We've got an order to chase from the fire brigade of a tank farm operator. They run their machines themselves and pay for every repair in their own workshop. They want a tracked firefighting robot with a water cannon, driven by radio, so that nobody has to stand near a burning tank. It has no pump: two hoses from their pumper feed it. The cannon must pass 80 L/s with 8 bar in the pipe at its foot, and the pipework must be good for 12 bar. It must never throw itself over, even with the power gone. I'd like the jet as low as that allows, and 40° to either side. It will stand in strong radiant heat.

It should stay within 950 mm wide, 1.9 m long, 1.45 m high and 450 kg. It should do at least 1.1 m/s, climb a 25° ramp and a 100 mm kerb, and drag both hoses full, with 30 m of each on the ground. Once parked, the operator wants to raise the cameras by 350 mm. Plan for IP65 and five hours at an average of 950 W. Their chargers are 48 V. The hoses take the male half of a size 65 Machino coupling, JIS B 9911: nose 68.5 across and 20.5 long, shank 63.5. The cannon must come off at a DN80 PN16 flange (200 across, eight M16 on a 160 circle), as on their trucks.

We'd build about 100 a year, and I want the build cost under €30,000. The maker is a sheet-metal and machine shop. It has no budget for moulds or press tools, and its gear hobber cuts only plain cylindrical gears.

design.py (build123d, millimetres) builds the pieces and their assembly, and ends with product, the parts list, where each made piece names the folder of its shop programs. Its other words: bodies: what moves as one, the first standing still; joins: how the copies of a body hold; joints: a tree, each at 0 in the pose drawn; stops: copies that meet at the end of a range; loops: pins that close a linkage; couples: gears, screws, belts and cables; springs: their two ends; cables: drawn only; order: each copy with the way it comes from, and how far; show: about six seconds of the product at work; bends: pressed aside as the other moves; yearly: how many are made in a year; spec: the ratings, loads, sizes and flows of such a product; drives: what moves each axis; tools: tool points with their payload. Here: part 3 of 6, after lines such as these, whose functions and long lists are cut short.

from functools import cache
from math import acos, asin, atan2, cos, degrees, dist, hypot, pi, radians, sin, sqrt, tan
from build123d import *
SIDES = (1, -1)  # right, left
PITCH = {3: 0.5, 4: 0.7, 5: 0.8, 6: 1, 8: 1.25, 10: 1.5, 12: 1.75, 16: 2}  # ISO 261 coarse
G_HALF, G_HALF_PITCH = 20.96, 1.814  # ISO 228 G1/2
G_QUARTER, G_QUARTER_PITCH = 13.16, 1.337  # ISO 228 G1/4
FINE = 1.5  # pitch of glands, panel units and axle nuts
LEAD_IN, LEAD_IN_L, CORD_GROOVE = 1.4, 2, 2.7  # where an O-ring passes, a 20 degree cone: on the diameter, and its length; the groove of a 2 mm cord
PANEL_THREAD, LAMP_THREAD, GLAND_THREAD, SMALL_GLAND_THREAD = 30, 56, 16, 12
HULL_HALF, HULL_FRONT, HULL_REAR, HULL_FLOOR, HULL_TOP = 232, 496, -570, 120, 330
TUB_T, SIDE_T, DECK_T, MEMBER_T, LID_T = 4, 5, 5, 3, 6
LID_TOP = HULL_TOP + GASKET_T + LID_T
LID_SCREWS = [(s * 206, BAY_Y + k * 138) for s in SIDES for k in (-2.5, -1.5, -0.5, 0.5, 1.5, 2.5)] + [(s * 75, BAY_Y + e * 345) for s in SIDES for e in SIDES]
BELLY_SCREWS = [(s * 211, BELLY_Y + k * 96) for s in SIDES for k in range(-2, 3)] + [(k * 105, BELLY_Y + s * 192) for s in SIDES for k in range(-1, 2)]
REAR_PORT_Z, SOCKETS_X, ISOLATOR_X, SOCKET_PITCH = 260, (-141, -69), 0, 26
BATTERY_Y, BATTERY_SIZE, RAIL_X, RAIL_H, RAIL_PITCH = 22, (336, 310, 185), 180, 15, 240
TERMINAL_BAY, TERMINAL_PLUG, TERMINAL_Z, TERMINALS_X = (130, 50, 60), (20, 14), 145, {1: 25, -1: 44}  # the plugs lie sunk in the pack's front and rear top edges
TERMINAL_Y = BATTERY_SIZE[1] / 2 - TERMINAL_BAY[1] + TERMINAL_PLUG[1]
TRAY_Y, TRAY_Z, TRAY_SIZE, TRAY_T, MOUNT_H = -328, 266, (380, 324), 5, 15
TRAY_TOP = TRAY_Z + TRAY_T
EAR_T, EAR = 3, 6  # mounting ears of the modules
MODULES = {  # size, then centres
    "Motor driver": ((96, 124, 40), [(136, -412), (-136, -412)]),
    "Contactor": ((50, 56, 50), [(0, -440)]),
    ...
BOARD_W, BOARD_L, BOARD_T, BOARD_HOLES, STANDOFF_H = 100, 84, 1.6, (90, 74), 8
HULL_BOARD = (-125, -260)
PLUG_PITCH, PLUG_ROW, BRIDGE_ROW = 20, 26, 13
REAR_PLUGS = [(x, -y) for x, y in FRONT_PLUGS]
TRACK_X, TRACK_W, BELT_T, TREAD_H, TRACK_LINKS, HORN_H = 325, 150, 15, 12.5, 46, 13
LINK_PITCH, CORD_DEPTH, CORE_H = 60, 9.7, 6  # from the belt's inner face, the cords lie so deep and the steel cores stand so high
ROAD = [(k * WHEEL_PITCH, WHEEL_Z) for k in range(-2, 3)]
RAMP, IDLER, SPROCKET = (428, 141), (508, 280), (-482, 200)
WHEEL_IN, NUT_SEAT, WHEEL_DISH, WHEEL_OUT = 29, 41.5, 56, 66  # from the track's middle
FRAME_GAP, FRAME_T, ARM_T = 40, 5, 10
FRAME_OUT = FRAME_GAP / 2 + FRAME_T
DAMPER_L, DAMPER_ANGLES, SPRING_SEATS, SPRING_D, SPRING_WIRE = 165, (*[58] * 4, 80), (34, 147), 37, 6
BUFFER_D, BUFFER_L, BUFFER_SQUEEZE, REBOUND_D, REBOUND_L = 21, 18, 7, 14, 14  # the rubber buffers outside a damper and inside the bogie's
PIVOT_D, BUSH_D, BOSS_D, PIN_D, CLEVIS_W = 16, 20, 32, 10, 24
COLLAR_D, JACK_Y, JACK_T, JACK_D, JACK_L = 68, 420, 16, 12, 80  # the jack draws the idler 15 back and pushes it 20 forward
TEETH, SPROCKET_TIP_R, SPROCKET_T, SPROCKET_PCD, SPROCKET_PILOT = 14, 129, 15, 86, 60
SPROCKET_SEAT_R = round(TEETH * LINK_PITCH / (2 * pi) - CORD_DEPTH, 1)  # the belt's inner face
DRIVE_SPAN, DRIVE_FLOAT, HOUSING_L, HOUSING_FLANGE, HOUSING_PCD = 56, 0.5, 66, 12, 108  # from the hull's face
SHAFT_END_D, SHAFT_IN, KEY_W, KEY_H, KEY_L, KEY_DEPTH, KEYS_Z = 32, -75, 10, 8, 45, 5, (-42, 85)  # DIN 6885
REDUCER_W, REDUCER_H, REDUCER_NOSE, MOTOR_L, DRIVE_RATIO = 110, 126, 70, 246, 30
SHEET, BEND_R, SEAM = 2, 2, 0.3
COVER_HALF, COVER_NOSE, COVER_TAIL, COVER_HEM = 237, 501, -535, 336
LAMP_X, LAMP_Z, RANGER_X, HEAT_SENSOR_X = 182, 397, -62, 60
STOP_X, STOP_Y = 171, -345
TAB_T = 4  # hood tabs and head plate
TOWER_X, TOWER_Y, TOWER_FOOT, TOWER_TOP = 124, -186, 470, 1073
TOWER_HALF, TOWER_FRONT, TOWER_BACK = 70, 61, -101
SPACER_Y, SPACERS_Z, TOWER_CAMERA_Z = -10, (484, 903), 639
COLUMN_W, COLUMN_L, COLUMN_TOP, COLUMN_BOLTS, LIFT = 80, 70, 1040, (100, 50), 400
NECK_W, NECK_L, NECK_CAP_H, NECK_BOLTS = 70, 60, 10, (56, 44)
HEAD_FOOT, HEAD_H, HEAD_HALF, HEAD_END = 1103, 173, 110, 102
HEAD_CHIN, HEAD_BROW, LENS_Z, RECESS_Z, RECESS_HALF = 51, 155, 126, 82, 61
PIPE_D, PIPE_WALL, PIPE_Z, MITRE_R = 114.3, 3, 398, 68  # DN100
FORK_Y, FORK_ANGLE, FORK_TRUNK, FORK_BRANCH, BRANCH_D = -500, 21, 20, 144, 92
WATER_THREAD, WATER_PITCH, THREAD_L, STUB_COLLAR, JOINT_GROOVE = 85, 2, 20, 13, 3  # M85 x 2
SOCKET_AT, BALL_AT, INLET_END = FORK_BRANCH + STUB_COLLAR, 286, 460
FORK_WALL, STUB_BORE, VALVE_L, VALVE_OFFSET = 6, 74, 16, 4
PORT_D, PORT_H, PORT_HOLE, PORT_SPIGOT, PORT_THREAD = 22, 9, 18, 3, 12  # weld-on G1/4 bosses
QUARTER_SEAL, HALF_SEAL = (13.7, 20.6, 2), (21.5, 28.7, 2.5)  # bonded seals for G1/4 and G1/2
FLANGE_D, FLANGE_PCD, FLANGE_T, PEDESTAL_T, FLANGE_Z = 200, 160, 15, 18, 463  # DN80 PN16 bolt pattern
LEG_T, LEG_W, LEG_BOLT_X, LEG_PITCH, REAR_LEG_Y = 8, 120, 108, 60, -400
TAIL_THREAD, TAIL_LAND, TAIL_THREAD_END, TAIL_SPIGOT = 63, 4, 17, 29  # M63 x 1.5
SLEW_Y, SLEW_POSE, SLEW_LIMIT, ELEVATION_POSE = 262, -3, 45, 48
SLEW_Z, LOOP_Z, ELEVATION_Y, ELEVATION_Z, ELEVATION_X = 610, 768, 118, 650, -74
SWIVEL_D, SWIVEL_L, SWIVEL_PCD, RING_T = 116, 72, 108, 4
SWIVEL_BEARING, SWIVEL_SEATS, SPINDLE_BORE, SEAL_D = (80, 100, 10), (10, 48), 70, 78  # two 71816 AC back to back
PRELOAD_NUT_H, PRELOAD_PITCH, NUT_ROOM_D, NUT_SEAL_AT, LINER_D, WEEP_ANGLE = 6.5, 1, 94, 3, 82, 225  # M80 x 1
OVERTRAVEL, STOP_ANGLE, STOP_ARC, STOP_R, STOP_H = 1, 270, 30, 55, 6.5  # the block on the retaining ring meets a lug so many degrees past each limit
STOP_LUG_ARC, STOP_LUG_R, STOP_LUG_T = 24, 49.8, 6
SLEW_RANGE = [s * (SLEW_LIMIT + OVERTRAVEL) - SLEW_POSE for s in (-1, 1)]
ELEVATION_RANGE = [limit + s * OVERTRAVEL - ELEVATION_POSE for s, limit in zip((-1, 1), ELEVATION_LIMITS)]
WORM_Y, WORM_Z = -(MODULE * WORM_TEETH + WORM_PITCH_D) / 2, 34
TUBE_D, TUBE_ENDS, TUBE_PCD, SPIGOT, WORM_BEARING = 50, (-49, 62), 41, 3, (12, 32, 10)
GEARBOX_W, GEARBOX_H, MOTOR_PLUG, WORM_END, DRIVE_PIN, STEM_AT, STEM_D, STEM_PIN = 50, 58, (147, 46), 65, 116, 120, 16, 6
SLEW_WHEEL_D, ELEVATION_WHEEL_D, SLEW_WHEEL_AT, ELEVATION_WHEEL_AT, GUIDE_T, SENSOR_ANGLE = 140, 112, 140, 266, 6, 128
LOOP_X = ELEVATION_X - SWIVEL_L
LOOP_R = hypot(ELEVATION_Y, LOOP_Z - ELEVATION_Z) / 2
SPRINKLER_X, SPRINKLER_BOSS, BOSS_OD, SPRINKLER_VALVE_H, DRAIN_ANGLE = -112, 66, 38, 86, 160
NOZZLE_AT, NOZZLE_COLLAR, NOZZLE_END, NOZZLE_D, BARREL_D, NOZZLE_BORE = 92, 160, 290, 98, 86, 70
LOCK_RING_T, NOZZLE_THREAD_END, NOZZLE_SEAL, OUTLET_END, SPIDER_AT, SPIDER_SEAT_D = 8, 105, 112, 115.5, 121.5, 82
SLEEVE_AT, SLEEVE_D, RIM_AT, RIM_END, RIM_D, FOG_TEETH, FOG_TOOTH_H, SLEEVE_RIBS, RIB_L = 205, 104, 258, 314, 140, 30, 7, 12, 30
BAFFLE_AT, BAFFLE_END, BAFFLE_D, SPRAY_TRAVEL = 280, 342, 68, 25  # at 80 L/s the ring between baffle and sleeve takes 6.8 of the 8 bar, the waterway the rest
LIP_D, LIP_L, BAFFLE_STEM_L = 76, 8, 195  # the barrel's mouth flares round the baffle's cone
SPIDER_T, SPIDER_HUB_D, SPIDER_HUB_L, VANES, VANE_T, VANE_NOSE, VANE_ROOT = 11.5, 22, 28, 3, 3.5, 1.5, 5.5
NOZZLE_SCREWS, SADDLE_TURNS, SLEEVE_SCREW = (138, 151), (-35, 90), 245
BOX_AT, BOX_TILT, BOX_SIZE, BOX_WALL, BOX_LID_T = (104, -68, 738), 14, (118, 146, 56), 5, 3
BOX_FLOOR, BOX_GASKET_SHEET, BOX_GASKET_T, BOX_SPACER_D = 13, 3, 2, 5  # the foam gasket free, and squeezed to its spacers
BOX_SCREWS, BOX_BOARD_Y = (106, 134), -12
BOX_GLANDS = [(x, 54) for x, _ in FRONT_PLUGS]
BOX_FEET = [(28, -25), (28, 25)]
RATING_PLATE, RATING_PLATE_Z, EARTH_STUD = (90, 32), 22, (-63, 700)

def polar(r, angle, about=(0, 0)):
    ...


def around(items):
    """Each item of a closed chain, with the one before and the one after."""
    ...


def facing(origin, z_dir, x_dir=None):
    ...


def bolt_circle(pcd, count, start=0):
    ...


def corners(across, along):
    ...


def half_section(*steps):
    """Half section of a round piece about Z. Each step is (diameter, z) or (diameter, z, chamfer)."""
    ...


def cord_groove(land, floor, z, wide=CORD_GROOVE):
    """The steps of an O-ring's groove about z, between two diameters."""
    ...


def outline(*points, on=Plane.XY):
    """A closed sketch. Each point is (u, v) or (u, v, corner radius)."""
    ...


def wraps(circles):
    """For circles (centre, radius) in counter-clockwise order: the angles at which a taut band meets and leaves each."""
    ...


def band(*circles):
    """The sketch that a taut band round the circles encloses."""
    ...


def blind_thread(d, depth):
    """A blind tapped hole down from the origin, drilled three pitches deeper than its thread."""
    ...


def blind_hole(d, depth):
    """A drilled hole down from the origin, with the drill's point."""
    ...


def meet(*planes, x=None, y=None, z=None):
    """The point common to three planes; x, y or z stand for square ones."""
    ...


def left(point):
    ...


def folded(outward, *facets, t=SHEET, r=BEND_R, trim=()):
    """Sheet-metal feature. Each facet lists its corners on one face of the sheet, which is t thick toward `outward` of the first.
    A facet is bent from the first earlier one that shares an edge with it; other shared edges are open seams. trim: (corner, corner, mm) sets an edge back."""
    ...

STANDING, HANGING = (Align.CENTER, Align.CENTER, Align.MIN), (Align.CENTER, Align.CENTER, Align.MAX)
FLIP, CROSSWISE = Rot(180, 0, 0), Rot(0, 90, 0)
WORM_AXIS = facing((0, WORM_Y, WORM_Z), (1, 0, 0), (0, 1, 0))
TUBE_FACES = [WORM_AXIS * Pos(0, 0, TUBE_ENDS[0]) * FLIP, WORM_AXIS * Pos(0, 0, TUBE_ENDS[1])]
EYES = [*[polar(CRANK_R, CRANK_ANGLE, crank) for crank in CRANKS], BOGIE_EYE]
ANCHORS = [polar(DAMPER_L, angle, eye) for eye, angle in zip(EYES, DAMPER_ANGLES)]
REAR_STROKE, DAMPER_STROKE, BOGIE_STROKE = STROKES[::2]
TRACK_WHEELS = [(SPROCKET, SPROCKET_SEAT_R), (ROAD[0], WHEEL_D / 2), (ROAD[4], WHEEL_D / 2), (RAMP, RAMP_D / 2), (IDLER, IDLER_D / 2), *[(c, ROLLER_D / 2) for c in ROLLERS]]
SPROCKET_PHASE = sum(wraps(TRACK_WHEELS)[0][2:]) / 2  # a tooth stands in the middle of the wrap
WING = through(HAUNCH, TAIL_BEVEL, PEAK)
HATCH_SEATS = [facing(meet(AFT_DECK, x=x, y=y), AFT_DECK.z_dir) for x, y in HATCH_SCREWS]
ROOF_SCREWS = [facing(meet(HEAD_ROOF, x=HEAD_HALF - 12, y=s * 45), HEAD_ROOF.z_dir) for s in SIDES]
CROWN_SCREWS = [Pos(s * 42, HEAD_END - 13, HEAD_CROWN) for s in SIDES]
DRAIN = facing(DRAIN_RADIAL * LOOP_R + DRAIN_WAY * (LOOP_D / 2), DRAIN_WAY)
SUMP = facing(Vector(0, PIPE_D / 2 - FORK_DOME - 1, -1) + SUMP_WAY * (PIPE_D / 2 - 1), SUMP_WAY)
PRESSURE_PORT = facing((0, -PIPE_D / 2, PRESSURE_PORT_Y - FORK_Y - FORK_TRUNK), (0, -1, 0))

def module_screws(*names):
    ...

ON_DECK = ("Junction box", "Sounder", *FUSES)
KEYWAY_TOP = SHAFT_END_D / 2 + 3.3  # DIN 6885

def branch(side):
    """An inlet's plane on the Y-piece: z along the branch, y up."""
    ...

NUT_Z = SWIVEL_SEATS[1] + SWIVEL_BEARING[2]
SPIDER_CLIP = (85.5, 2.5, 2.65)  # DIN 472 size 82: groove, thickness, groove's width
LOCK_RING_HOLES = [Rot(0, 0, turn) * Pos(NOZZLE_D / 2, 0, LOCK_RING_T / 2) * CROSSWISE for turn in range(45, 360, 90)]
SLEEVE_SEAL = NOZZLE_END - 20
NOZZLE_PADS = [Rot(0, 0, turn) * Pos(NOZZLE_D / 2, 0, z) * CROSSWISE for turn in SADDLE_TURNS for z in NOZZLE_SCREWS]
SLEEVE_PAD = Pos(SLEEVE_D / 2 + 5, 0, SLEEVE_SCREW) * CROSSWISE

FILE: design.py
def make_nozzle_body():
    barrel, seat, relief, (groove, _, wide) = BARREL_D - 0.1, SPIDER_AT + SPIDER_T, NOZZLE_THREAD_END + JOINT_GROOVE, SPIDER_CLIP
    with BuildPart() as body:
        revolve(half_section((WATER_THREAD, NOZZLE_AT), (NOZZLE_D, NOZZLE_AT, 0.5), (NOZZLE_D, NOZZLE_COLLAR, 1.5), (barrel, NOZZLE_COLLAR),
                             *cord_groove(barrel, BARREL_D - 3.3, SLEEVE_SEAL), (barrel, NOZZLE_END, 1), (LIP_D, NOZZLE_END), (NOZZLE_BORE, NOZZLE_END - LIP_L),
                             (NOZZLE_BORE, seat), (SPIDER_SEAT_D, seat), (SPIDER_SEAT_D, SPIDER_AT), (groove, SPIDER_AT), (groove, SPIDER_AT - wide), (SPIDER_SEAT_D, SPIDER_AT - wide),
                             (SPIDER_SEAT_D, relief + LEAD_IN_L), (SPIDER_SEAT_D + LEAD_IN, relief),
                             (WATER_THREAD + 0.5, relief), (WATER_THREAD + 0.5, NOZZLE_THREAD_END), (WATER_THREAD, NOZZLE_THREAD_END)), Axis.Z)
        with Locations(NOZZLE_PADS):
            add(blind_thread(5, 9), mode=Mode.SUBTRACT)
    return body.part


def make_lock_ring():
    with BuildPart() as ring:
        revolve(half_section((WATER_THREAD, 0), (NOZZLE_D, 0, 1), (NOZZLE_D, LOCK_RING_T, 0.5), (WATER_THREAD, LOCK_RING_T)), Axis.Z)
        with Locations(LOCK_RING_HOLES):
            add(blind_hole(4, 4), mode=Mode.SUBTRACT)  # for a pin spanner
    return ring.part


def spider_blank():
    rim = SPIDER_SEAT_D - 0.2
    with BuildPart() as blank:
        revolve(half_section((12.2, 0), (rim, 0, 0.3), (rim, SPIDER_T, 0.5), (NOZZLE_BORE - 1, SPIDER_T), (SPIDER_HUB_D + 2, SPIDER_HUB_L), (12.2, SPIDER_HUB_L)), Axis.Z)
    return blank.part


def spider_windows():
    with BuildSketch() as windows:
        Circle(NOZZLE_BORE / 2)
        Circle(SPIDER_HUB_D / 2, mode=Mode.SUBTRACT)
        with PolarLocations(NOZZLE_BORE / 2, VANES):
            Rectangle(NOZZLE_BORE, VANE_T, mode=Mode.SUBTRACT)
        fillet(windows.vertices(), VANE_ROOT)
    return windows.sketch


def make_spider():
    """Holds the baffle's stem on thin vanes, which stand edgewise in the stream behind round noses."""
    with BuildPart() as spider:
        add(spider_blank())
        extrude(spider_windows(), SPIDER_HUB_L, mode=Mode.SUBTRACT)
        mouths = spider.faces().sort_by(Axis.Z)[0].inner_wires().sort_by(SortBy.LENGTH)[-VANES:]
        fillet(mouths.edges(), VANE_NOSE)
    return spider.part


def make_baffle():
    with BuildPart() as baffle:
        revolve(half_section((0, BAFFLE_AT), (20, BAFFLE_AT), (BAFFLE_D, BAFFLE_AT + 21), (BAFFLE_D, BAFFLE_END, 2), (0, BAFFLE_END)), Axis.Z)
        with Locations(Pos(0, 0, BAFFLE_AT) * FLIP):
            add(blind_thread(12, 27), mode=Mode.SUBTRACT)
    return baffle.part


FLUTE_D, FLUTE_DEPTH, FLUTE_ARC, FOG_SLOT = 20, 4, 10, 6


def sleeve_blank():
    with BuildPart() as blank:
        revolve(half_section((BARREL_D, SLEEVE_AT + LEAD_IN_L), (BARREL_D + LEAD_IN, SLEEVE_AT), (SLEEVE_D, SLEEVE_AT, 1.5),
                             (SLEEVE_D, SLEEVE_SCREW - 17), (SLEEVE_D + 10, SLEEVE_SCREW - 12), (SLEEVE_D + 10, RIM_AT), (RIM_D, RIM_AT, 2),
                             (RIM_D, RIM_END - FOG_TOOTH_H - 1, 1), (RIM_D - 6, RIM_END - FOG_TOOTH_H - 1), (RIM_D - 6, RIM_END), (RIM_D - 26, RIM_END),
                             (RIM_D - 30, RIM_END - FOG_TOOTH_H - 2), (BARREL_D, NOZZLE_END + 2)), Axis.Z)
    return blank.part


def make_spray_sleeve():
    with BuildPart() as sleeve:
        add(sleeve_blank())
        with BuildSketch(Plane.XY.offset(RIM_END)), PolarLocations(RIM_D / 2 - 9, FOG_TEETH):
            Rectangle(20, FOG_SLOT)
        extrude(amount=-FOG_TOOTH_H, mode=Mode.SUBTRACT)
        with BuildSketch(Plane.XY.offset(RIM_AT)):
            with BuildLine(mode=Mode.PRIVATE):
                flute = CenterArc((0, 0), (RIM_D + FLUTE_D) / 2 - FLUTE_DEPTH, -FLUTE_ARC / 2, FLUTE_ARC)
            with PolarLocations(0, SLEEVE_RIBS):
                SlotArc(flute, FLUTE_D)
        extrude(amount=RIB_L, mode=Mode.SUBTRACT)
        with Locations(SLEEVE_PAD):
            add(blind_thread(5, 9), mode=Mode.SUBTRACT)
    return sleeve.part


# ---------------------------------------------------------------- keypad box

BOX_FITTINGS = [facing((x, BOX_SIZE[1] / 2, 38), (0, 1, 0), (-1, 0, 0)) for x in (-28, 32)]  # aerial, switch
BOX_BLANKS = [facing((x, BOX_SIZE[1] / 2, 36), (0, 1, 0), (-1, 0, 0)) for x in (-54, 54, 18)] + [Pos(s * 46, 60) * FLIP for s in SIDES]

def box_pocket():
    """The box's room, which leaves a screw boss in each corner."""
    w, l, boss = BOX_SIZE[0] / 2 - BOX_WALL, BOX_SIZE[1] / 2 - BOX_WALL, 10
    quarter = [(w, l - boss), (w - boss, l)]
    return outline(*[(a * x, b * y, 12) for a, b in ((1, 1), (-1, 1), (-1, -1), (1, -1)) for x, y in quarter[::a * b]])


def make_keypad_box():
    with BuildPart() as box:
        Box(*BOX_SIZE, align=STANDING)
        extrude(Pos(0, 0, BOX_FLOOR) * box_pocket(), BOX_SIZE[2], mode=Mode.SUBTRACT)
        with Locations((0, 0, BOX_SIZE[2])), Locations(corners(*BOX_SCREWS)):
            add(blind_thread(3, 8), mode=Mode.SUBTRACT)
        with Locations(BOX_GLANDS):
            Hole(SMALL_GLAND_THREAD / 2, BOX_FLOOR)
        with Locations(BOX_FEET), Locations(FLIP):
            add(blind_thread(5, 8), mode=Mode.SUBTRACT)
        with Locations((0, BOX_BOARD_Y, BOX_FLOOR)), Locations(corners(*BOARD_HOLES)):
            add(blind_thread(3, 6), mode=Mode.SUBTRACT)
        with Locations(BOX_FITTINGS):
            Hole(10 / 2, BOX_WALL + 1)
        with Locations(BOX_BLANKS):
            add(blind_thread(3, 7), mode=Mode.SUBTRACT)
    return box.part


def make_keypad_gasket():
    """Closed-cell EPDM foam, soft enough for the four corner screws to squeeze it all round."""
    with BuildPart() as gasket:
        with BuildSketch():
            RectangleRounded(*BOX_SIZE[:2], 1)
            add(box_pocket(), mode=Mode.SUBTRACT)
        extrude(amount=BOX_GASKET_SHEET / 2, both=True)
        with Locations(corners(*BOX_SCREWS)):
            Hole(BOX_SPACER_D / 2)
    return gasket.part


def make_keypad_lid():
    with BuildPart() as lid:
        with BuildSketch():
            RectangleRounded(*BOX_SIZE[:2], 1)
            with Locations((REAR_PLUGS[3][0], BOX_BOARD_Y - PLUG_ROW)):
                SlotOverall(20, 12, mode=Mode.SUBTRACT)  # for the keypad's tail
        extrude(amount=BOX_LID_T)
        with Locations(corners(*BOX_SCREWS)):
            Hole(3.4 / 2)
    return lid.part


BOX = Pos(*BOX_AT) * Rot(BOX_TILT, 0, 0)
BRACKET_T, BRACKET_FOOT = 3, SLEW_Z + WORM_Z + GEARBOX_H / 2
GEARBOX_PADS = [(TUBE_ENDS[1] + 20, WORM_Y + y) for y in (-25, 25)]


def make_keypad_bracket():
    web, under, ends = TUBE_ENDS[1] + GEARBOX_W, Plane(BOX).offset(-BRACKET_T), (WORM_Y - 62, WORM_Y + 34)
    toe, heel = ([Vector(x, y, BRACKET_FOOT) for y in ends] for x in (TUBE_ENDS[1] + 4, web))
    knee, lip = ([meet(under, x=x, y=y) for y in ends] for x in (web, web + 32))
    back = [heel[0], knee[0], meet(under, x=web - 45, y=ends[0]), Vector(web - 45, ends[0], BRACKET_FOOT)]
    with BuildPart() as bracket:
        add(folded((0, 0, 1), toe + heel[::-1], heel + knee[::-1], knee + lip[::-1], back, t=BRACKET_T, r=BRACKET_T, trim=[(back[3], heel[0], BRACKET_T + 1)]))
        with Locations([(x, y, BRACKET_FOOT) for x, y in GEARBOX_PADS]):
            Hole(5.5 / 2, 2 * BRACKET_T)
        with Locations(BOX), Locations(BOX_FEET):
            Hole(5.5 / 2, 2 * BRACKET_T)
        with Locations(Pos(web, *EARTH_STUD) * CROSSWISE):
            Hole(9 / 2, 2 * BRACKET_T)
    return bracket.part


# ---------------------------------------------------------------- bought parts

CAP_HEADS = {3: (5.5, 2.5), 4: (7, 3), 5: (8.5, 4), 6: (10, 5), 8: (13, 6), 10: (16, 8), 16: (24, 14)}  # ISO 4762: head, key
BUTTON_HEADS = {3: (5.7, 1.65, 2), 4: (7.6, 2.2, 2.5), 5: (9.5, 2.75, 3), 6: (10.5, 3.3, 4), 8: (14, 4.4, 5), 10: (17.5, 5.5, 6)}  # ISO 7380: head, height, key
HEXAGONS = {8: (13, 5.3), 10: (16, 6.4), 12: (18, 7.5), 16: (24, 10)}  # ISO 4017: flats, head height
BLIND_NUTS = {4: (13, 10, 10), 6: (15, 11, 12), 8: (18, 14, 16)}  # height, depth of thread, diameter


def hexagon(flats, z=0):
    return outline(*bolt_circle(flats / cos(pi / 6), 6), on=Plane.XY.offset(z))


def round_part(*steps):
    with BuildPart() as part:
        revolve(half_section(*steps), Axis.Z)
    return part.part


def make_ring(bore, d, long):
    return round_part((bore, 0), (d, 0), (d, long), (bore, long))


def make_cap_screw(d, long):
    head, key = CAP_HEADS[d]
    with BuildPart() as screw:
        revolve(half_section((0, -long), (d, -long), (d, 0), (head, 0), (head, d, d / 10), (0, d)), Axis.Z)
        extrude(hexagon(key, d), -d / 2, mode=Mode.SUBTRACT)
    return screw.part


def make_button_screw(d, long):
    head, high, key = BUTTON_HEADS[d]
    with BuildPart() as screw:
        revolve(half_section((0, -long), (d, -long), (d, 0), (head, 0), (head, 0.3 * high), (1.4 * key, high), (0, high)), Axis.Z)
        extrude(hexagon(key, high), -0.6 * high, mode=Mode.SUBTRACT)
    return screw.part


def make_hex_bolt(d, long):
    with BuildPart() as bolt:
        extrude(hexagon(HEXAGONS[d][0]), HEXAGONS[d][1])
        Cylinder(d / 2, long, align=HANGING)
    return bolt.part


def make_nut(d, high, flats=None):
    with BuildPart() as nut:
        extrude(hexagon(flats or HEXAGONS[d][0]), high)
        Hole(d / 2)
    return nut.part


def make_blind_nut(d):
    high, deep, body = BLIND_NUTS[d]
    return round_part((0, deep), (d, deep), (d, 0), (body, 0), (body, high, 1), (0, high))


def make_lock_nut():
    with BuildPart() as nut:
        extrude(hexagon(24), 14.8)
        revolve(half_section((0, 14.8), (22.6, 14.8), (19.2, 19.6), (0, 19.6)), Axis.Z)
        Hole(16 / 2)
    return nut.part


def make_dome_nut():
    with BuildPart() as nut:
        extrude(hexagon(HEXAGONS[12][0]), 9.6)
        revolve(outline((0, 0), (8.5, 0), (8.5, 24, 8), (0, 24), on=Plane.XZ), Axis.Z)
        Cylinder(12 / 2, 14.4, align=STANDING, mode=Mode.SUBTRACT)
    return nut.part


def make_shoulder_screw():
    with BuildPart() as screw:
        revolve(half_section((0, -8), (6, -8), (6, 0), (8, 0), (8, TRAY_T + 0.2), (13, TRAY_T + 0.2), (13, TRAY_T + 3.3, 0.5), (0, TRAY_T + 3.3)), Axis.Z)
        with Locations((0, 0, TRAY_T + 3.3)):
            Box(14, 1.6, 3, mode=Mode.SUBTRACT)
    return screw.part


def make_standoff(d, flats, long, stud):
    with BuildPart() as standoff:
        extrude(hexagon(flats), long)
        Cylinder(d / 2, stud, align=HANGING)
        with Locations((0, 0, long)):
            Hole(d / 2, 2 * d)
    return standoff.part


def make_inner_ring(bore, d, wide):
    return make_ring(bore, bore + 0.32 * (d - bore), wide)


def make_outer_ring(bore, d, wide):
    """With its balls and seals, which stand back from the faces."""
    seal, land = bore + 0.32 * (d - bore) + 0.06, d - 0.32 * (d - bore)
    return round_part((seal, 0.5), (land, 0.5), (land, 0), (d, 0), (d, wide), (land, wide), (land, wide - 0.5), (seal, wide - 0.5))


def make_o_ring(bore, cord):
    with BuildPart() as ring:
        Torus((bore + cord) / 2, cord / 2)
    return ring.part


def make_e_clip():
    with BuildPart() as clip:
        add(make_ring(8, 16, 1))
        Box(10, 6.6, 4, align=(Align.MIN, Align.CENTER, Align.CENTER), mode=Mode.SUBTRACT)
    return clip.part


def make_circlip():
    with BuildPart() as clip:
        add(make_ring(73, *SPIDER_CLIP[:2]))
        Box(50, 20, 8, align=(Align.MIN, Align.CENTER, Align.CENTER), mode=Mode.SUBTRACT)
    return clip.part


def make_key(long, wide, high):
    with BuildPart() as key:
        with BuildSketch():
            SlotOverall(long, wide)
        extrude(amount=high)
    return key.part


def make_gland(d, high, bore):
    with BuildPart() as gland:
        revolve(half_section((0, -8), (d, -8), (d, 5.5), (d + 4.7, 5.5), (d + 4.7, high - 6), (d, high), (0, high)), Axis.Z)
        extrude(hexagon(d + 3), 3.5)
        Hole(bore / 2)
    return gland.part


CORD_LINE = [(centre, r + CORD_DEPTH) for centre, r in TRACK_WHEELS]
TRACK_L = band(*CORD_LINE).outer_wire().length


def track_place(links):
    """The place on the belt's inner face so many links from the middle of the sprocket's wrap: x along the belt, z outward."""
    loop = wraps(CORD_LINE)
    run = (links * TRACK_L / TRACK_LINKS + loop[0][1] * radians(SPROCKET_PHASE - loop[0][2])) % TRACK_L
    for _, (centre, r, start, end), after in around(loop):
        arc, straight = r * radians(end - start), dist(polar(r, end, centre), polar(after[1], after[2], after[0]))
        if run <= arc + straight:
            angle = start + degrees(min(run, arc) / r)
            return facing(polar(max(run - arc, 0), angle + 90, polar(r - CORD_DEPTH, angle, centre)), polar(1, angle), polar(1, angle + 90))
        run -= arc + straight


def tapered_lug(*levels):
    """A block through two rectangles, each (half length, half width, z)."""
    return Solid.make_loft([outline((-l, -w), (l, -w), (l, w), (-l, w), on=Plane.XY.offset(z)).outer_wire() for l, w, z in levels], ruled=True)


def make_track():
    """Staggered tread blocks outside. Inside, each link's steel core crosses the teeth's groove as a drive bar, between two guide horns."""
    half, links, groove = TRACK_W / 2, range(TRACK_LINKS), SPROCKET_TIP_R - SPROCKET_SEAT_R + 0.5
    foot = [(-12, half - 1), (-12, 6), (10, 6), (10, 14), (24, 16), (24, 36), (12, 40), (12, half - 1)]
    crown = [(-6, half - 5), (-6, 11), (6, 11), (6, 19), (19, 21), (19, 31), (6, 35), (6, half - 5)]
    block = Solid.make_loft([outline(*rim, on=Plane.XY.offset(z)).outer_wire() for rim, z in ((foot, BELT_T - 6), (crown, BELT_T + TREAD_H))], ruled=True)
    horn = tapered_lug((13, 8, 1), (7, 5, -HORN_H))
    core = tapered_lug((8, 19, groove + 1), (6, 19, -CORE_H)).fuse(*[Pos(0, s * 19, 0) * horn for s in SIDES])
    with BuildPart() as track:
        with BuildSketch():
            add(band(*[(centre, r + BELT_T) for centre, r in TRACK_WHEELS]))
            add(band(*TRACK_WHEELS), mode=Mode.SUBTRACT)
        extrude(amount=half, both=True)
        with BuildSketch():
            add(band(*[(centre, r + groove) for centre, r in TRACK_WHEELS]))
        extrude(amount=SPROCKET_T / 2 + 1.5, both=True, mode=Mode.SUBTRACT)
        blocks = [track_place(k + shift) * Rot(0, 0, turn) * block for k in links for shift, turn in ((0, 0), (0.5, 180))]
        add([b.split(Plane.ZX) if b.bounding_box().min.Y < -0.01 else b for b in blocks]  # the floor flattens a block's corner
            + [track_place(k + 0.5) * core for k in links], clean=False)
    return track.part


def make_reducer_case():
    with BuildPart() as case:
        with Locations((-REDUCER_H / 2, 0, -SIDE_T)):
            Box(REDUCER_H / 2 + REDUCER_NOSE, REDUCER_H, REDUCER_W, align=(Align.MIN, Align.CENTER, Align.MAX))
        fillet(case.edges().filter_by(Axis.Z).group_by(Axis.X)[0], 30)
        revolve(half_section((62, -SIDE_T), (71.9, -SIDE_T), (71.9, 0), (62, 0)), Axis.Z)
        Hole(50.1 / 2, REDUCER_W)
        with Locations((0, 0, CROWN_WHEEL[1])):
            Cylinder(CROWN_WHEEL[0] / 2 + 1, CROWN_WHEEL[2] + 0.1, mode=Mode.SUBTRACT)
        with Locations(MOTOR_FACE):
            Hole(30.1 / 2, REDUCER_NOSE - 10)
            with Locations((0, 0, -10)):
                Cylinder(42.1 / 2, 12.1, mode=Mode.SUBTRACT)
            with Locations(MOTOR_BOLTS):
                Hole(8 / 2, 18)
        with Locations((0, 0, -SIDE_T)), Locations(bolt_circle(HOUSING_PCD, 6)):
            Hole(8 / 2, 18)
    return case.part


CROWN_WHEEL = (94, -94, 22)  # diameter, place, width
MOTOR_FACE, MOTOR_BOLTS = Pos(REDUCER_NOSE, 0, -SIDE_T - REDUCER_W / 2) * CROSSWISE, corners(90, 90)


def make_reducer_output():
    with BuildPart() as output:
        d, z, wide = CROWN_WHEEL
        revolve(half_section((SHAFT_END_D, 0.1 - REDUCER_W), (50, 0.1 - REDUCER_W), (50, z - wide / 2), (d, z - wide / 2), (d, z + wide / 2), (50, z + wide / 2), (50, -6), (SHAFT_END_D, -6)), Axis.Z)
        Box(KEYWAY_TOP, KEY_W, REDUCER_W, align=(Align.MIN, Align.CENTER, Align.MAX), mode=Mode.SUBTRACT)
    return output.part


def make_reducer_input():
    with BuildPart() as pinion:
        revolve(half_section((0, -44), (30, -44), (30, -16), (42, -16), (42, -4), (30, -4), (30, -1), (19, -1), (19, -37), (0, -37)), Axis.Z)
        Box(12.3, 6, 37, align=(Align.MIN, Align.CENTER, Align.MAX), mode=Mode.SUBTRACT)
    return pinion.part


def make_motor_rotor():
    with BuildPart() as rotor:
        revolve(half_section((0, -35), (19, -35), (19, 20), (50, 20), (50, 160), (0, 160)), Axis.Z)
        with Locations((9, 0, -19)):
            Box(6, 6, 28)  # key
    return rotor.part


def make_motor_stator():
    with BuildPart() as stator:
        Box(108, 108, 12, align=STANDING)
        extrude(outline(*[polar(57, a + b) for a in range(0, 360, 90) for b in (-24, 24)]), MOTOR_L - 70)
        Cylinder(50, MOTOR_L - 25, align=STANDING)  # brake
        Cylinder(36, MOTOR_L, align=STANDING)  # encoder
        revolve(half_section((0, 0), (19.1, 0), (19.1, 19.9), (51, 19.9), (51, 160.1), (0, 160.1)), Axis.Z, mode=Mode.SUBTRACT)
        with Locations(MOTOR_BOLTS):
            Hole(9 / 2)
    return stator.part


def piston(stroke):
    """Along a damper: its body's mouth, which squeezes the buffer at the end of the stroke, and both faces of its piston, which rests on the rod's guide or on a rebound buffer."""
    mouth = SPRING_SEATS[0] + BUFFER_L - BUFFER_SQUEEZE + round(stroke[1])
    near = mouth + 8 + (REBOUND_L if stroke[0] else 0)
    return mouth, near, near + 6


def make_damper_body(stroke=DAMPER_STROKE):
    seat, (mouth, near, far), (drawn, pushed) = SPRING_SEATS[1], piston(stroke), stroke
    with BuildPart() as body:
        revolve(half_section((10.1, mouth), (24, mouth), (24, seat), (SPRING_D, seat), (SPRING_D, seat + 3), (14, seat + 3), (14, DAMPER_L), (0, DAMPER_L),
                             (0, far + pushed), (18.1, far + pushed), (18.1, near + drawn), (10.1, near + drawn)), Axis.Z)
        if drawn:
            with Locations((0, 0, near)):
                Cylinder(REBOUND_D / 2 + 1, REBOUND_L, align=HANGING, mode=Mode.SUBTRACT)
        with Locations(Pos(0, 0, DAMPER_L) * CROSSWISE):
            Cylinder(10, FRAME_GAP - 0.6)
            Hole(PIN_D / 2 + 0.03)
    return body.part


def make_damper_rod(stroke=DAMPER_STROKE):
    seat, (_, near, far) = SPRING_SEATS[0], piston(stroke)
    with BuildPart() as rod:
        revolve(half_section((0, seat - 3), (SPRING_D, seat - 3), (SPRING_D, seat), (10, seat), (10, near), (18, near), (18, far), (0, far)), Axis.Z)
        extrude(outline((-9, seat - 3), (-9, -9, 8), (9, -9, 8), (9, seat - 3), on=Plane.YZ), CLEVIS_W / 2, both=True)
        Box(ARM_T + 0.5, 20, 2 * (seat - 5), mode=Mode.SUBTRACT)
        with Locations(CROSSWISE):
            Hole(PIN_D / 2 + 0.03)
    return rod.part


def make_damper_spring():
    return make_ring(SPRING_D - 2 * SPRING_WIRE, SPRING_D, SPRING_SEATS[1] - SPRING_SEATS[0])


def make_battery():
    """Its leads bend inside the terminal bays, so they pass the belly's opening within the pack's outline."""
    with BuildPart() as battery:
        Box(*BATTERY_SIZE, align=STANDING)
        fillet(battery.edges().filter_by(Axis.Z), 10)
        Box(2 * RAIL_X + 22, RAIL_PITCH + 40, 4, align=STANDING)
        with Locations(corners(2 * RAIL_X, RAIL_PITCH)):
            Hole(9 / 2)
        with Locations([(0, end * (BATTERY_SIZE[1] - TERMINAL_BAY[1]) / 2, BATTERY_SIZE[2]) for end in SIDES]):
            Box(*TERMINAL_BAY, align=HANGING, mode=Mode.SUBTRACT)
        with Locations([facing((s * x, end * TERMINAL_Y, TERMINAL_Z), (0, end, 0)) for end, x in TERMINALS_X.items() for s in SIDES]):
            Cylinder(TERMINAL_PLUG[0] / 2, TERMINAL_PLUG[1], align=HANGING)  # keyed, touch-proof plugs
    return battery.part


def make_module(name):
    wide, long, high = MODULES[name][0]
    with BuildPart() as module:
        Box(wide, long, high, align=STANDING)
        chamfer(module.edges().group_by(Axis.Z)[-1], 2)
        Box(wide, long + 4 * EAR, EAR_T, align=STANDING)
        with GridLocations(0, long + 2 * EAR, 1, 2):
            Hole(4.5 / 2)
    return module.part


def make_socket(high):
    with BuildPart() as socket:
        with BuildSketch():
            RectangleRounded(34, 34, 4)
        extrude(amount=3)
        revolve(half_section((0, -16), (24, -16), (24, 0), (27, 0), (27, 6), (30, 6), (30, high, 1.5), (6, high), (6, high + 2), (0, high + 2)), Axis.Z)
        with Locations(corners(SOCKET_PITCH, SOCKET_PITCH)):
            Hole(3.4 / 2)
    return socket.part


def make_panel_unit(thread, depth, *face):
    """A unit with a threaded barrel behind the panel; face is its profile in front, from the rim inward."""
    return round_part((0, -depth), (thread, -depth), (thread, 0), *face)


def make_lamp():
    with BuildPart() as lamp:
        add(make_panel_unit(LAMP_THREAD, 40, (63, 0), (63, 3), (57, 3), (57, 1), (0, 1)))
        with Locations((0, 0), *bolt_circle(36, 6)):
            Cone(8, 4, 4, align=STANDING)
    return lamp.part


@cache
def case_screw(d):
    """A screw of a bought unit's own case."""
    head, high, key = BUTTON_HEADS[d]
    return Solid.revolve(half_section((0, -2), (head, -2), (head, 0.3 * high), (1.4 * key, high), (0, high)), 360, Axis.Z) - Solid.extrude(hexagon(key, high), (0, 0, -0.6 * high))


def make_head_camera():
    with BuildPart() as camera:
        add(make_panel_unit(PANEL_THREAD, 40, (43, 0), (43, 3), (38, 6), (24, 6), (18, 2), (10, 2), (8, 4), (0, 4)))
        with Locations((0, 0, 5.5)), Locations(bolt_circle(31, 3, 90)):
            add(case_screw(3))
    return camera.part


def make_aerial(tip, *coils):
    whip = [step for z in coils for step in ((4, z - 26), (10, z - 20), (10, z + 20), (4, z + 26))]
    with BuildPart() as aerial:
        revolve(half_section((0, -12), (8, -12), (8, 0), (48, 0), (48, 14), (20, 26), (17, 50), (20, 52), (20, 76), (12, 90), (4, 115), *whip, (3, tip), (0, tip)), Axis.Z)
        with Locations((0, 0, 17.5)), Locations(bolt_circle(39, 3, 30)):
            add(case_screw(3))
    return aerial.part


def make_column():
    with BuildPart() as column:
        Box(COLUMN_BOLTS[0] + 20, COLUMN_L, 8, align=STANDING)
        with BuildSketch():
            RectangleRounded(COLUMN_W, COLUMN_L, 8)
        extrude(amount=COLUMN_TOP - LID_TOP)
        with BuildSketch(Plane.XY.offset(100)):
            RectangleRounded(NECK_W + 0.2, NECK_L + 0.2, 5)
        extrude(amount=COLUMN_TOP, mode=Mode.SUBTRACT)
        with Locations(corners(*COLUMN_BOLTS)):
            Hole(9 / 2)
        with Locations([facing((s * COLUMN_W / 2, SPACER_Y, z - LID_TOP), (s, 0, 0)) for s in SIDES for z in SPACERS_Z]):
            Hole(4 / 2, 6)
    return column.part


def make_neck():
    with BuildPart() as neck:
        with BuildSketch():
            RectangleRounded(NECK_W, NECK_L, 5)
        extrude(amount=LID_TOP + 100 + TAB_T - HEAD_FOOT)
        with BuildSketch():
            RectangleRounded(COLUMN_W, COLUMN_L, 5)
        extrude(amount=-NECK_CAP_H)
        with Locations(corners(*NECK_BOLTS)):
            Hole(5 / 2, 12)
        with Locations([facing((s * wide / 2, y, z), (s, 0, 0)) for s in SIDES for y in (-12, 12) for wide, z in ((COLUMN_W, -NECK_CAP_H / 2), (NECK_W, -20))]):
            add(case_screw(4))
    return neck.part


VALVE_PIVOT = Pos(0, VALVE_OFFSET, VALVE_L / 2) * CROSSWISE


def make_check_seat():
    with BuildPart() as seat:
        add(make_ring(66, 81.8, VALVE_L))
        with Locations([Pos(s * 32, VALVE_OFFSET + 4, VALVE_L / 2 - 4) * CROSSWISE for s in SIDES]):
            Cylinder(2, 10)
        with Locations(VALVE_PIVOT):
            Hole(3.1 / 2, 38)
    return seat.part


def make_check_flap():
    with BuildPart() as flap:
        with Locations((0, 0, VALVE_L / 2)):
            Cylinder(65.3 / 2, 4)
        with Locations(VALVE_PIVOT):
            Cylinder(3 / 2, 75.8)
    return flap.part


def make_gearmotor():
    """z along the worm, x toward the motor."""
    with BuildPart() as unit:
        with BuildSketch(), Locations((20, 0)):
            RectangleRounded(110, GEARBOX_H, 6)
        extrude(amount=GEARBOX_W)
        revolve(half_section((26, -SPIGOT), (31.9, -SPIGOT), (31.9, 0), (26, 0)), Axis.Z)
        with Locations(Pos(75, 0, GEARBOX_W / 2) * CROSSWISE):
            add(round_part((0, 0), (54, 0), (54, 82, 3), (0, 82)))
        with Locations(facing((MOTOR_PLUG[0], 0, GEARBOX_W / 2), (0, -1, 0))):
            add(round_part((0, 0), (15, 0), (15, 32), (10, MOTOR_PLUG[1]), (0, MOTOR_PLUG[1])))  # keyed plug
        revolve(half_section((0, 0), (20.1, 0), (20.1, 14.9), (24.1, 14.9), (24.1, 35.1), (20.1, 35.1), (20.1, GEARBOX_W), (0, GEARBOX_W)), Axis.Z, mode=Mode.SUBTRACT)
        with Locations((0, 0, GEARBOX_W)), Locations(bolt_circle(TUBE_PCD, 3, 60)):
            CounterBoreHole(4.5 / 2, 8 / 2, 3)
        with Locations((20, 0, GEARBOX_W)), GridLocations(49, GEARBOX_H - 10, 3, 2):
            add(case_screw(3))
        with Locations([facing((y - WORM_Y, GEARBOX_H / 2, x - TUBE_ENDS[1]), (0, 1, 0)) for x, y in GEARBOX_PADS]):
            Hole(5 / 2, 12)
    return unit.part


def make_gearmotor_output():
    with BuildPart() as output:
        revolve(half_section((12, 1), (20, 1), (20, 15), (24, 15), (24, 35), (20, 35), (20, GEARBOX_W), (STEM_D, GEARBOX_W), (STEM_D, GEARBOX_W + 8), (12, GEARBOX_W + 8)), Axis.Z)
        with Locations(Pos(0, 0, DRIVE_PIN - TUBE_ENDS[1]) * CROSSWISE):
            Hole(3 / 2)
    return output.part


def make_handwheel(d, rim, pin_turn=0):
    r = d / 2
    with BuildPart() as wheel:
        revolve(outline((r - 10, 16, 4), (r, 16, 5), (r, 16 + rim, 5), (r - 10, 16 + rim, 4), on=Plane.XZ), Axis.Z)
        Cylinder(15, 20, align=STANDING)
        extrude(outline((10, 7 - r), (17, 0), (10, r - 7), (-10, r - 7), (-17, 0), (-10, 7 - r), on=Plane.XY.offset(19)), 8)
        with Locations(Pos(0, 9 - r, 35) * Rot(-90, 0, 0)):
            add(round_part((0, 0), (18, 0), (22, r + 4, 3), (0, r + 4)))  # folded handle
        Hole(10 / 2, 19)
        with Locations(Pos(0, 0, STEM_PIN) * Rot(0, 0, pin_turn) * CROSSWISE):
            Hole(3 / 2)
    return wheel.part


def make_grease_nipple():
    with BuildPart() as nipple:
        revolve(half_section((0, -5.5), (6, -5.5), (6, 3), (4.5, 5), (6.5, 7.5), (4, 10), (0, 10)), Axis.Z)
        extrude(hexagon(7), 3)
    return nipple.part


def make_home_sensor():
    with BuildPart() as sensor:
        Box(22, 22, 11, align=STANDING)
        Cylinder(8 / 2, 9.5, align=HANGING)
    return sensor.part


SENSOR_L = 48


def make_pressure_sensor():
    with BuildPart() as sensor:
        add(make_panel_unit(G_QUARTER, PORT_THREAD, (21, 0), (21, SENSOR_L - 12), (12, SENSOR_L - 12), (12, SENSOR_L), (0, SENSOR_L)))
        extrude(hexagon(22), 9)
    return sensor.part


BONNET = facing((0, 0, 45), (0, -1, 0), (1, 0, 0))


def make_valve_coil():
    with BuildPart() as coil:
        with Locations((14, 0, 66)):
            Box(58, 26, 28)
        with Locations((0, 0, 66)):
            Hole(13 / 2)
    return coil.part


def make_sprinkler_valve():
    with BuildPart() as valve:
        revolve(half_section((0, -13), (G_HALF, -13), (G_HALF, 0), (0, 0)), Axis.Z)
        extrude(hexagon(27), SPRINKLER_VALVE_H)
        with Locations(BONNET):
            add(round_part((0, 0), (48, 0), (48, 30), (20, 36), (20, 52), (13, 52), (13, 80), (17, 80), (17, 84), (0, 84)))
        Hole(13 / 2)
        with Locations((0, 0, SPRINKLER_VALVE_H)):
            Hole(G_HALF / 2, 17)
    return valve.part


ACTUATOR_X, ACTUATOR_MOTOR, ACTUATOR_TUBE, ACTUATOR_BOOT, ROD_EYE = 70, (62, 33), (108, 212), 20, 22
CAMERA_AT, CAMERA_L = 130, 48


def saddle():
    """The foot by which a unit is screwed to the nozzle's collar."""
    with BuildPart() as foot:
        with Locations((NOZZLE_D / 2, 0, sum(NOZZLE_SCREWS) / 2)):
            Box(16, 26, 32)
        Hole(NOZZLE_D / 2, NOZZLE_END)
        with Locations([Pos(NOZZLE_D / 2, 0, z) * CROSSWISE for z in NOZZLE_SCREWS]):
            Hole(5.5 / 2)
    return foot.part


def make_spray_actuator():
    start, end = ACTUATOR_TUBE
    with BuildPart() as actuator:
        add(Rot(0, 0, SADDLE_TURNS[0]) * saddle())
        extrude(Pos(0, 0, start) * band(((ACTUATOR_X, 0), 17), (ACTUATOR_MOTOR, 17), (polar(55, SADDLE_TURNS[0] + 14), 4)), 30)
        with Locations((ACTUATOR_X, 0, start), (*ACTUATOR_MOTOR, start)):
            Cylinder(16, end - start, align=STANDING)
        Hole(NOZZLE_D / 2, NOZZLE_END)
        with Locations((ACTUATOR_X, 0, end)):
            Hole(12.1 / 2, 55)
        for face in (Pos(0, 0, end), Pos(0, 0, start) * FLIP):
            with Locations((ACTUATOR_X, 0), ACTUATOR_MOTOR), Locations(face), Locations(polar(12, 50), polar(12, -50)):
                add(case_screw(3))
        with Locations(Pos(ACTUATOR_X, 0, start) * FLIP):
            add(round_part((0, 0), (10, 0), (10, 6), (22, 6, 1), (22, 18, 2), (0, 18)))  # hand knob
        with Locations(Pos(*ACTUATOR_MOTOR, start) * FLIP):
            Cone(8, 5, ACTUATOR_BOOT, align=STANDING)  # cable boot
    return actuator.part


def make_spray_rod():
    with BuildPart() as rod:
        with Locations((ACTUATOR_X, 0, ACTUATOR_TUBE[1] - 55)):
            Cylinder(6, SLEEVE_SCREW - ACTUATOR_TUBE[1] + 50, align=STANDING)
        with Locations(SLEEVE_PAD):
            Box(16, 16, ROD_EYE, align=STANDING)
            Hole(5.5 / 2)
    return rod.part


def make_aiming_camera():
    with BuildPart() as camera:
        add(saddle())
        with Locations((NOZZLE_D / 2 + 1, 0, CAMERA_AT)):
            Box(62, 40, CAMERA_L, align=(Align.MIN, Align.CENTER, Align.MAX))
        with Locations((NOZZLE_D / 2 + 44, 0, CAMERA_AT)):
            Cylinder(12, 2, align=STANDING)
        with Locations([(NOZZLE_D / 2 + 34, s * 20, CAMERA_AT - z) for s in SIDES for z in range(9, CAMERA_L - 6, 6)]):
            Box(48, 4, 3, mode=Mode.SUBTRACT)  # cooling ribs
        with Locations([facing((NOZZLE_D / 2 + x, s * 20, CAMERA_AT - z), (0, s, 0)) for s in SIDES for x in (14, 54) for z in (24, 36)]):
            add(case_screw(3))
        with Locations((NOZZLE_D / 2 + 15, 14, CAMERA_AT)):
            add(round_part((0, 0), (4, 0), (4, 9), (10, 9), (10, 12, 0.5), (0, 12)))  # thumb screw
    return camera.part


def make_keypad():
    with BuildPart() as keypad:
        with BuildSketch():
            RectangleRounded(96, 124, 5)
        extrude(amount=1)
        with Locations((0, 22), (0, -22), (-22, 0), (22, 0), *corners(64, 80)):
            Cylinder(8, 2, align=STANDING)
        with Locations((0, 48, 1)):
            Box(40, 16, 0.8, mode=Mode.SUBTRACT)  # window
    return keypad.part


def make_slab(wide, long, thick):
    with BuildPart() as slab:
        with BuildSketch():
            RectangleRounded(wide, long, 2)
        extrude(amount=thick)
    return slab.part


def make_stub_aerial():
    with BuildPart() as aerial:
        add(make_panel_unit(10, 8, (16, 0), (16, 14), (0, 14)))
        with Locations(Pos(0, -18, 16) * Rot(-90, 0, 0)):
            add(round_part((0, 0), (22, 0), (22, 28), (10, 30), (6, 86), (0, 86)))
    return aerial.part


# ---------------------------------------------------------------- places of the copies

def up(places, z):
    return [at * Pos(0, 0, z) for at in places]


def spread(places, points, z=0):
    return [at * Pos(*point, z) for at in places for point in points]


def each(places, others):
    return [at * other for at in places for other in others]


def abeam(points, out=0):
    """At (y, z) points on both tracks, so far outboard of their middles, with z to the right."""
    return [facing((s * (TRACK_X + out), *p), (1, 0, 0), (0, 1, 0)) for s in SIDES for p in points]


def outboard(points, x):
    """At (y, z) points on both sides, with z outward."""
    return [facing((s * x, *p), (s, 0, 0), (0, 1, 0)) for s in SIDES for p in points]


def twins(points):
    return each(abeam(points), [Pos(), FLIP])


HOME, UNDER_DECK = [Pos()], [Pos(0, 0, HULL_TOP - DECK_T) * FLIP]
DRIVES = outboard([SPROCKET], HULL_HALF)
SHAFTS = [at * Rot(0, 0, s * SPROCKET_PHASE) for at, s in zip(DRIVES, SIDES)]
MOTORS = each(DRIVES, [MOTOR_FACE])
DAMPERS = [facing((s * TRACK_X, *eye), (0, *polar(1, angle)), (1, 0, 0)) for s in SIDES for eye, angle in zip(EYES, DAMPER_ANGLES)]
REAR_DAMPERS, FORE_DAMPERS, BOGIE_DAMPERS = DAMPERS[::5], DAMPERS[1:4] + DAMPERS[6:9], DAMPERS[4::5]
ANCHOR_PINS, CLEVIS_PINS = outboard(ANCHORS, TRACK_X + FRAME_OUT), outboard(EYES, TRACK_X + CLEVIS_W / 2)
JACKS = [facing((s * TRACK_X, JACK_Y, IDLER[1]), (0, -1, 0), (1, 0, 0)) for s in SIDES]
CAPS, RAMP_CAPS = up(twins([*ROAD, IDLER]), WHEEL_DISH), up(twins([RAMP]), WHEEL_DISH)
STERN = [facing((x, HULL_REAR, REAR_PORT_Z), (0, -1, 0), (1, 0, 0)) for x in (*SOCKETS_X, ISOLATOR_X)]
NOSE = [facing((x, COVER_NOSE + SHEET, LAMP_Z), (0, 1, 0), (1, 0, 0)) for x in (LAMP_X, -LAMP_X, RANGER_X, HEAT_SENSOR_X)]
STOPS = up([facing(hand(meet(WING, x=STOP_X, y=STOP_Y)), hand(WING.z_dir)) for hand in (Vector, left)], SHEET)
TOWER, HEAD = Pos(TOWER_X, TOWER_Y), Pos(TOWER_X, TOWER_Y, HEAD_FOOT)
TOWER_REAR = [TOWER * facing((0, TOWER_BACK, 0), (0, -1, 0), (1, 0, 0))]
SPACERS = [TOWER * facing((s * COLUMN_W / 2, SPACER_Y, z), (s, 0, 0)) for s in SIDES for z in SPACERS_Z]
HEAD_ENDS = [HEAD, HEAD * Rot(0, 0, 180)]
CLINCHES = each(HATCH_SEATS + each(HEAD_ENDS, CROWN_SCREWS) + each(HEAD_ENDS, ROOF_SCREWS), [Pos(0, 0, -SHEET) * FLIP])
TOWER_CAMERA = TOWER * facing((0, TOWER_FRONT + SHEET, TOWER_CAMERA_Z), (0, 1, 0))  # watches the monitor
LENSES = each(HEAD_ENDS, [facing((0, HEAD_END, LENS_Z), (0, 1, 0), (-1, 0, 0))])
FORK = Pos(0, FORK_Y, PIPE_Z)
INLETS = [FORK * branch(s).location for s in SIDES]
BALLS = up(INLETS, BALL_AT)

MAIN = facing((0, FORK_Y + FORK_TRUNK, PIPE_Z), (0, 1, 0), (0, 0, 1))
LEGS = [Pos(0, y, z) * Rot(0, 0, turn) for y, z in ((SLEW_Y, HULL_TOP), (REAR_LEG_Y, LID_TOP)) for turn in (0, 180)]
PEDESTAL = [Pos(0, SLEW_Y, FLANGE_Z + PEDESTAL_T)]
TURRET = Pos(0, SLEW_Y) * Rot(0, 0, SLEW_POSE)
LOOP_WAY = Vector(0, -ELEVATION_Y, LOOP_Z - ELEVATION_Z).normalized()
SWIVELS = [TURRET * Pos(0, 0, SLEW_Z), TURRET * facing((ELEVATION_X, ELEVATION_Y, ELEVATION_Z), (-1, 0, 0), LOOP_WAY)]
WORMS, WORM_CAPS, GEARMOTORS = (each(SWIVELS, [at]) for at in (WORM_AXIS, *TUBE_FACES))
HANDWHEELS = [at * Pos(0, 0, z) for at, z in zip(WORMS, (SLEW_WHEEL_AT, ELEVATION_WHEEL_AT))]
STOP_LUGS = [at * Rot(0, 0, STOP_ANGLE + turn) * Pos(0, 0, -RING_T - STOP_H)
             for at, (low, high) in zip(SWIVELS, (SLEW_RANGE, ELEVATION_RANGE)) for turn in (low - STOP_ARC / 2 - STOP_LUG_ARC, high + STOP_ARC / 2)]
LOOP = TURRET * facing(Vector(LOOP_X, 0, LOOP_Z) - LOOP_WAY * LOOP_R, Vector(1, 0, 0).cross(LOOP_WAY), (-1, 0, 0))
JET = TURRET * facing((0, ELEVATION_Y, ELEVATION_Z), (0, *polar(1, ELEVATION_POSE)), (1, 0, 0))
PORTS = [LOOP * DRAIN, FORK * SUMP, MAIN * PRESSURE_PORT]
PORT_FITTINGS = up(PORTS, PORT_H + QUARTER_SEAL[2])
CURTAIN = TURRET * Pos(SPRINKLER_X, 0, LOOP_Z + SPRINKLER_BOSS + HALF_SEAL[2])
SPRINKLER = CURTAIN * Pos(0, 0, SPRINKLER_VALVE_H + HALF_SEAL[2])
KEYPAD, EARTH = TURRET * BOX, TURRET * Pos(TUBE_ENDS[1] + GEARBOX_W, *EARTH_STUD) * CROSSWISE
BOARDS = [Pos(*HULL_BOARD, TRAY_TOP), KEYPAD * Pos(0, BOX_BOARD_Y, BOX_FLOOR)]


# ---------------------------------------------------------------- the product's lists

STAINLESS, PIN_STEEL, MILD, STRUCTURAL, SHEET_STEEL = "stainless steel 304", "stainless steel 303", "mild steel S235", "structural steel S355", "steel DC01"
ALLOY, CAST_ALLOY = "aluminium 6061-T6", "aluminium A356"
RED, YELLOW, BLACK, SLATE, GREY = "#e01c24 paint", "#ecc41c paint", "#18181a paint", "#34383e anodised aluminium", "#7c848c aluminium"
ANODISED, ZINC, BRIGHT, RUBBER, PLASTIC = "#1e1e22 anodised", "zinc steel", "stainless steel", "black rubber", "black plastic"
RIGHT, LEFT, FRONT, BACK, ABOVE, BELOW = (1, 0, 0), (-1, 0, 0), (0, 1, 0), (0, -1, 0), (0, 0, 1), (0, 0, -1)
SIDE_NAMES = ("right", "left")
STATION_NAMES = (*[f"road wheel {k}" for k in range(1, 6)], "ramp wheel", "idler", "front roller", "rear roller")
ARM_NAMES = (*[f"arm {k}" for k in range(1, 5)], "bogie")
BOGIE_DAMPER = "sprung shock absorber 165 x 22 with clevis, buffer and rebound buffer, 80 N/mm, preload 300 N"


def made(name, material, finish, **more):
    return name, {"folder": name.lower().replace(" ", "_"), "material": material, "finish": finish, **more}


def bought(name, what, finish=None, grams=None, **more):
    return name, {"bought": what, **({"finish": finish} if finish else {}), **({"grams": grams} if grams else {}), **more}


def shock_absorber(name, what):
    return [bought(f"{name} body", what, BLACK, 220), bought(f"{name} rod", what, "blackened steel", 130), bought(f"{name} spring", what, BLACK, 220),
            bought(f"{name} buffer", what, RUBBER, 6, material="rubber NBR")]


def spot(at, *point):
    """A point of a placed frame, in the product."""
    return [round(v, 4) for v in (at * Pos(*point)).position]


def way(at, *direction):
    """A direction of a placed frame, its z if none is given."""
    return [round(v, 6) for v in ((at * Pos(*direction or ABOVE)).position - at.position).normalized()]


def thread(male, d, start, end, pitch=None):
    return {"male": male, "d": d, "pitch": pitch or PITCH[d], "from": [0, 0, start], "to": [0, 0, end]}


def tail_thread(male, mouth, sense):
    return thread(male, TAIL_THREAD, mouth + sense * (TAIL_LAND + 2 * male), mouth + sense * TAIL_THREAD_END, FINE)


def tapped(mouths, d, depth):
    return [{"male": False, "d": d, "pitch": PITCH[d], "from": spot(at), "to": spot(at, 0, 0, -depth)} for at in mouths]


REDUCER_THREADS = tapped(spread(HOME, bolt_circle(HOUSING_PCD, 6), -SIDE_T) + spread([MOTOR_FACE], MOTOR_BOLTS), 8, 18)
COLUMN_THREADS = tapped([facing((s * COLUMN_W / 2, SPACER_Y, z - LID_TOP), (s, 0, 0)) for s in SIDES for z in SPACERS_Z], 4, 4.9)
GEARMOTOR_THREADS = tapped([facing((y - WORM_Y, GEARBOX_H / 2, x - TUBE_ENDS[1]), FRONT) for x, y in GEARBOX_PADS], 5, 12)
VALVE_THREADS = [thread(True, G_HALF, 0, -13, G_HALF_PITCH), thread(False, G_HALF, SPRINKLER_VALVE_H, SPRINKLER_VALVE_H - 17, G_HALF_PITCH)]
SPINDLE_THREADS = [thread(True, SWIVEL_BEARING[0], NUT_Z + 0.5, NUT_Z + PRELOAD_NUT_H, PRELOAD_PITCH)]


def lot(name, count=1, index=0):
    """The names of the index-th lot of so many copies."""
    return [f"{name}-{index * count + k + 1}" for k in range(count)]


def one(name, index=0):
    return f"{name}-{index + 1}"


def rings(name, index):
    return [one(f"{name} inner", index), one(f"{name} outer", index)]


def put(copies, source=None, travel=60, **more):
    return {"put": [copies] if isinstance(copies, str) else copies, **({"from": list(source), "travel": travel} if source else {}), **more}


def moves(at, *steps):
    """A path of straight moves, given in a placed frame."""
    return [[round(v, 4) for v in (at * Pos(*step)).position - at.position] for step in steps]


def driven(name, places, first=0, travel=40):
    """A step for each copy, along its own axis."""
    return [put(one(name, first + k), way(at), travel) for k, at in enumerate(places)]


def aside(name, steps, source=None, travel=60, **more):
    return [{"group": name, "steps": steps}, put(f"@{name}", source, travel, **more)]


def joined(how, first, *others):
    return [[first, other, how] for other in others]


def hinge(name, on, at, axis, **more):
    return {"name": name, "type": "hinge", "on": on, "moves": name, "at": list(at), "axis": list(axis), **more}


def slide(name, on, at, axis, stroke, start=0):
    return {"name": name, "type": "slide", "on": on, "moves": name, "at": list(at), "axis": list(axis), "range": [start, stroke]}


def hub_of(side, k):
    return one("Idler hub", side) if k == 6 else one("Wheel hub", 8 * side + k - (k > 6))


def wheel_end(side, k, end):
    """Wheel, washer, nut, cap and cap screws at one end of an axle."""
    name, index = ("Road wheel", 5 * side + k) if k < 5 else ("Ramp wheel", side) if k == 5 else ("Idler wheel", side) if k == 6 else ("Return roller", 2 * side + k - 7)
    cap, screw, n = ("Ramp cap", "Ramp cap screw", 2 * side + end) if k == 5 else ("Wheel cap", "Cap screw", 2 * (6 * side + min(k, 5)) + end)
    return [[one(name, 2 * index + end)], *[[one(part, 2 * (9 * side + k) + end)] for part in ("Axle washer", "Axle nut")], *([[one(cap, n)], lot(screw, 4, n)] if k < 7 else [[], []])]


bodies, joins, joints, stops, loops, couples, springs, bends, drives, order = {"hull": ["Hull tub-1"]}, [], [], [], [], [], [], [], [], []

# Hull: TIG fillet welds; the blind nuts are welded all round, so that their screws let no water in
DECK_NUTS = lot("Deck nut", 4) + lot("Rim nut", len(LID_SCREWS)) + lot("Module nut", len(module_screws(*ON_DECK)))
joins += joined("weld", "Hull tub-1", *lot("Hull side", 2), "Deck-1", *lot("Cross member", 2), "Floor member-1", *lot("Tray post", 4), *lot("Belly nut", len(BELLY_SCREWS)), "Tow pad-1")
joins += joined("weld", "Deck-1", *lot("Hull side", 2), *lot("Cover lug", 7), *DECK_NUTS)
joins += joined("weld", "Hull lid-1", *lot("Lid nut", 8)) + joined("weld", "Belly plate-1", *lot("Battery rail", 2))
order += [put("Hull tub-1"), put([*lot("Cross member", 2), "Floor member-1", *lot("Tray post", 4), *lot("Belly nut", len(BELLY_SCREWS))], ABOVE, 250), put("Tow pad-1", BELOW),
          put("Hull side-1", RIGHT), put("Hull side-2", LEFT), *aside("deck", [put("Deck-1"), put(DECK_NUTS, BELOW)], ABOVE),
          put(lot("Cover lug", 7), ABOVE), put(lot("Frame post", 6), RIGHT), put(lot("Frame post", 6, 1), LEFT),
          put(["Service socket-1", "Charging socket-1", "Isolator-1"], BACK), put(lot("Socket screw", 8), BACK), put("Panel nut-1", path=[[0, 110, 0], [0, 0, 150]]),
          put(lot("Tow screw", 2), BELOW)]

SHAFT_END_PARTS = ("Hub seal", "End washer", "End screw seal", "End screw")
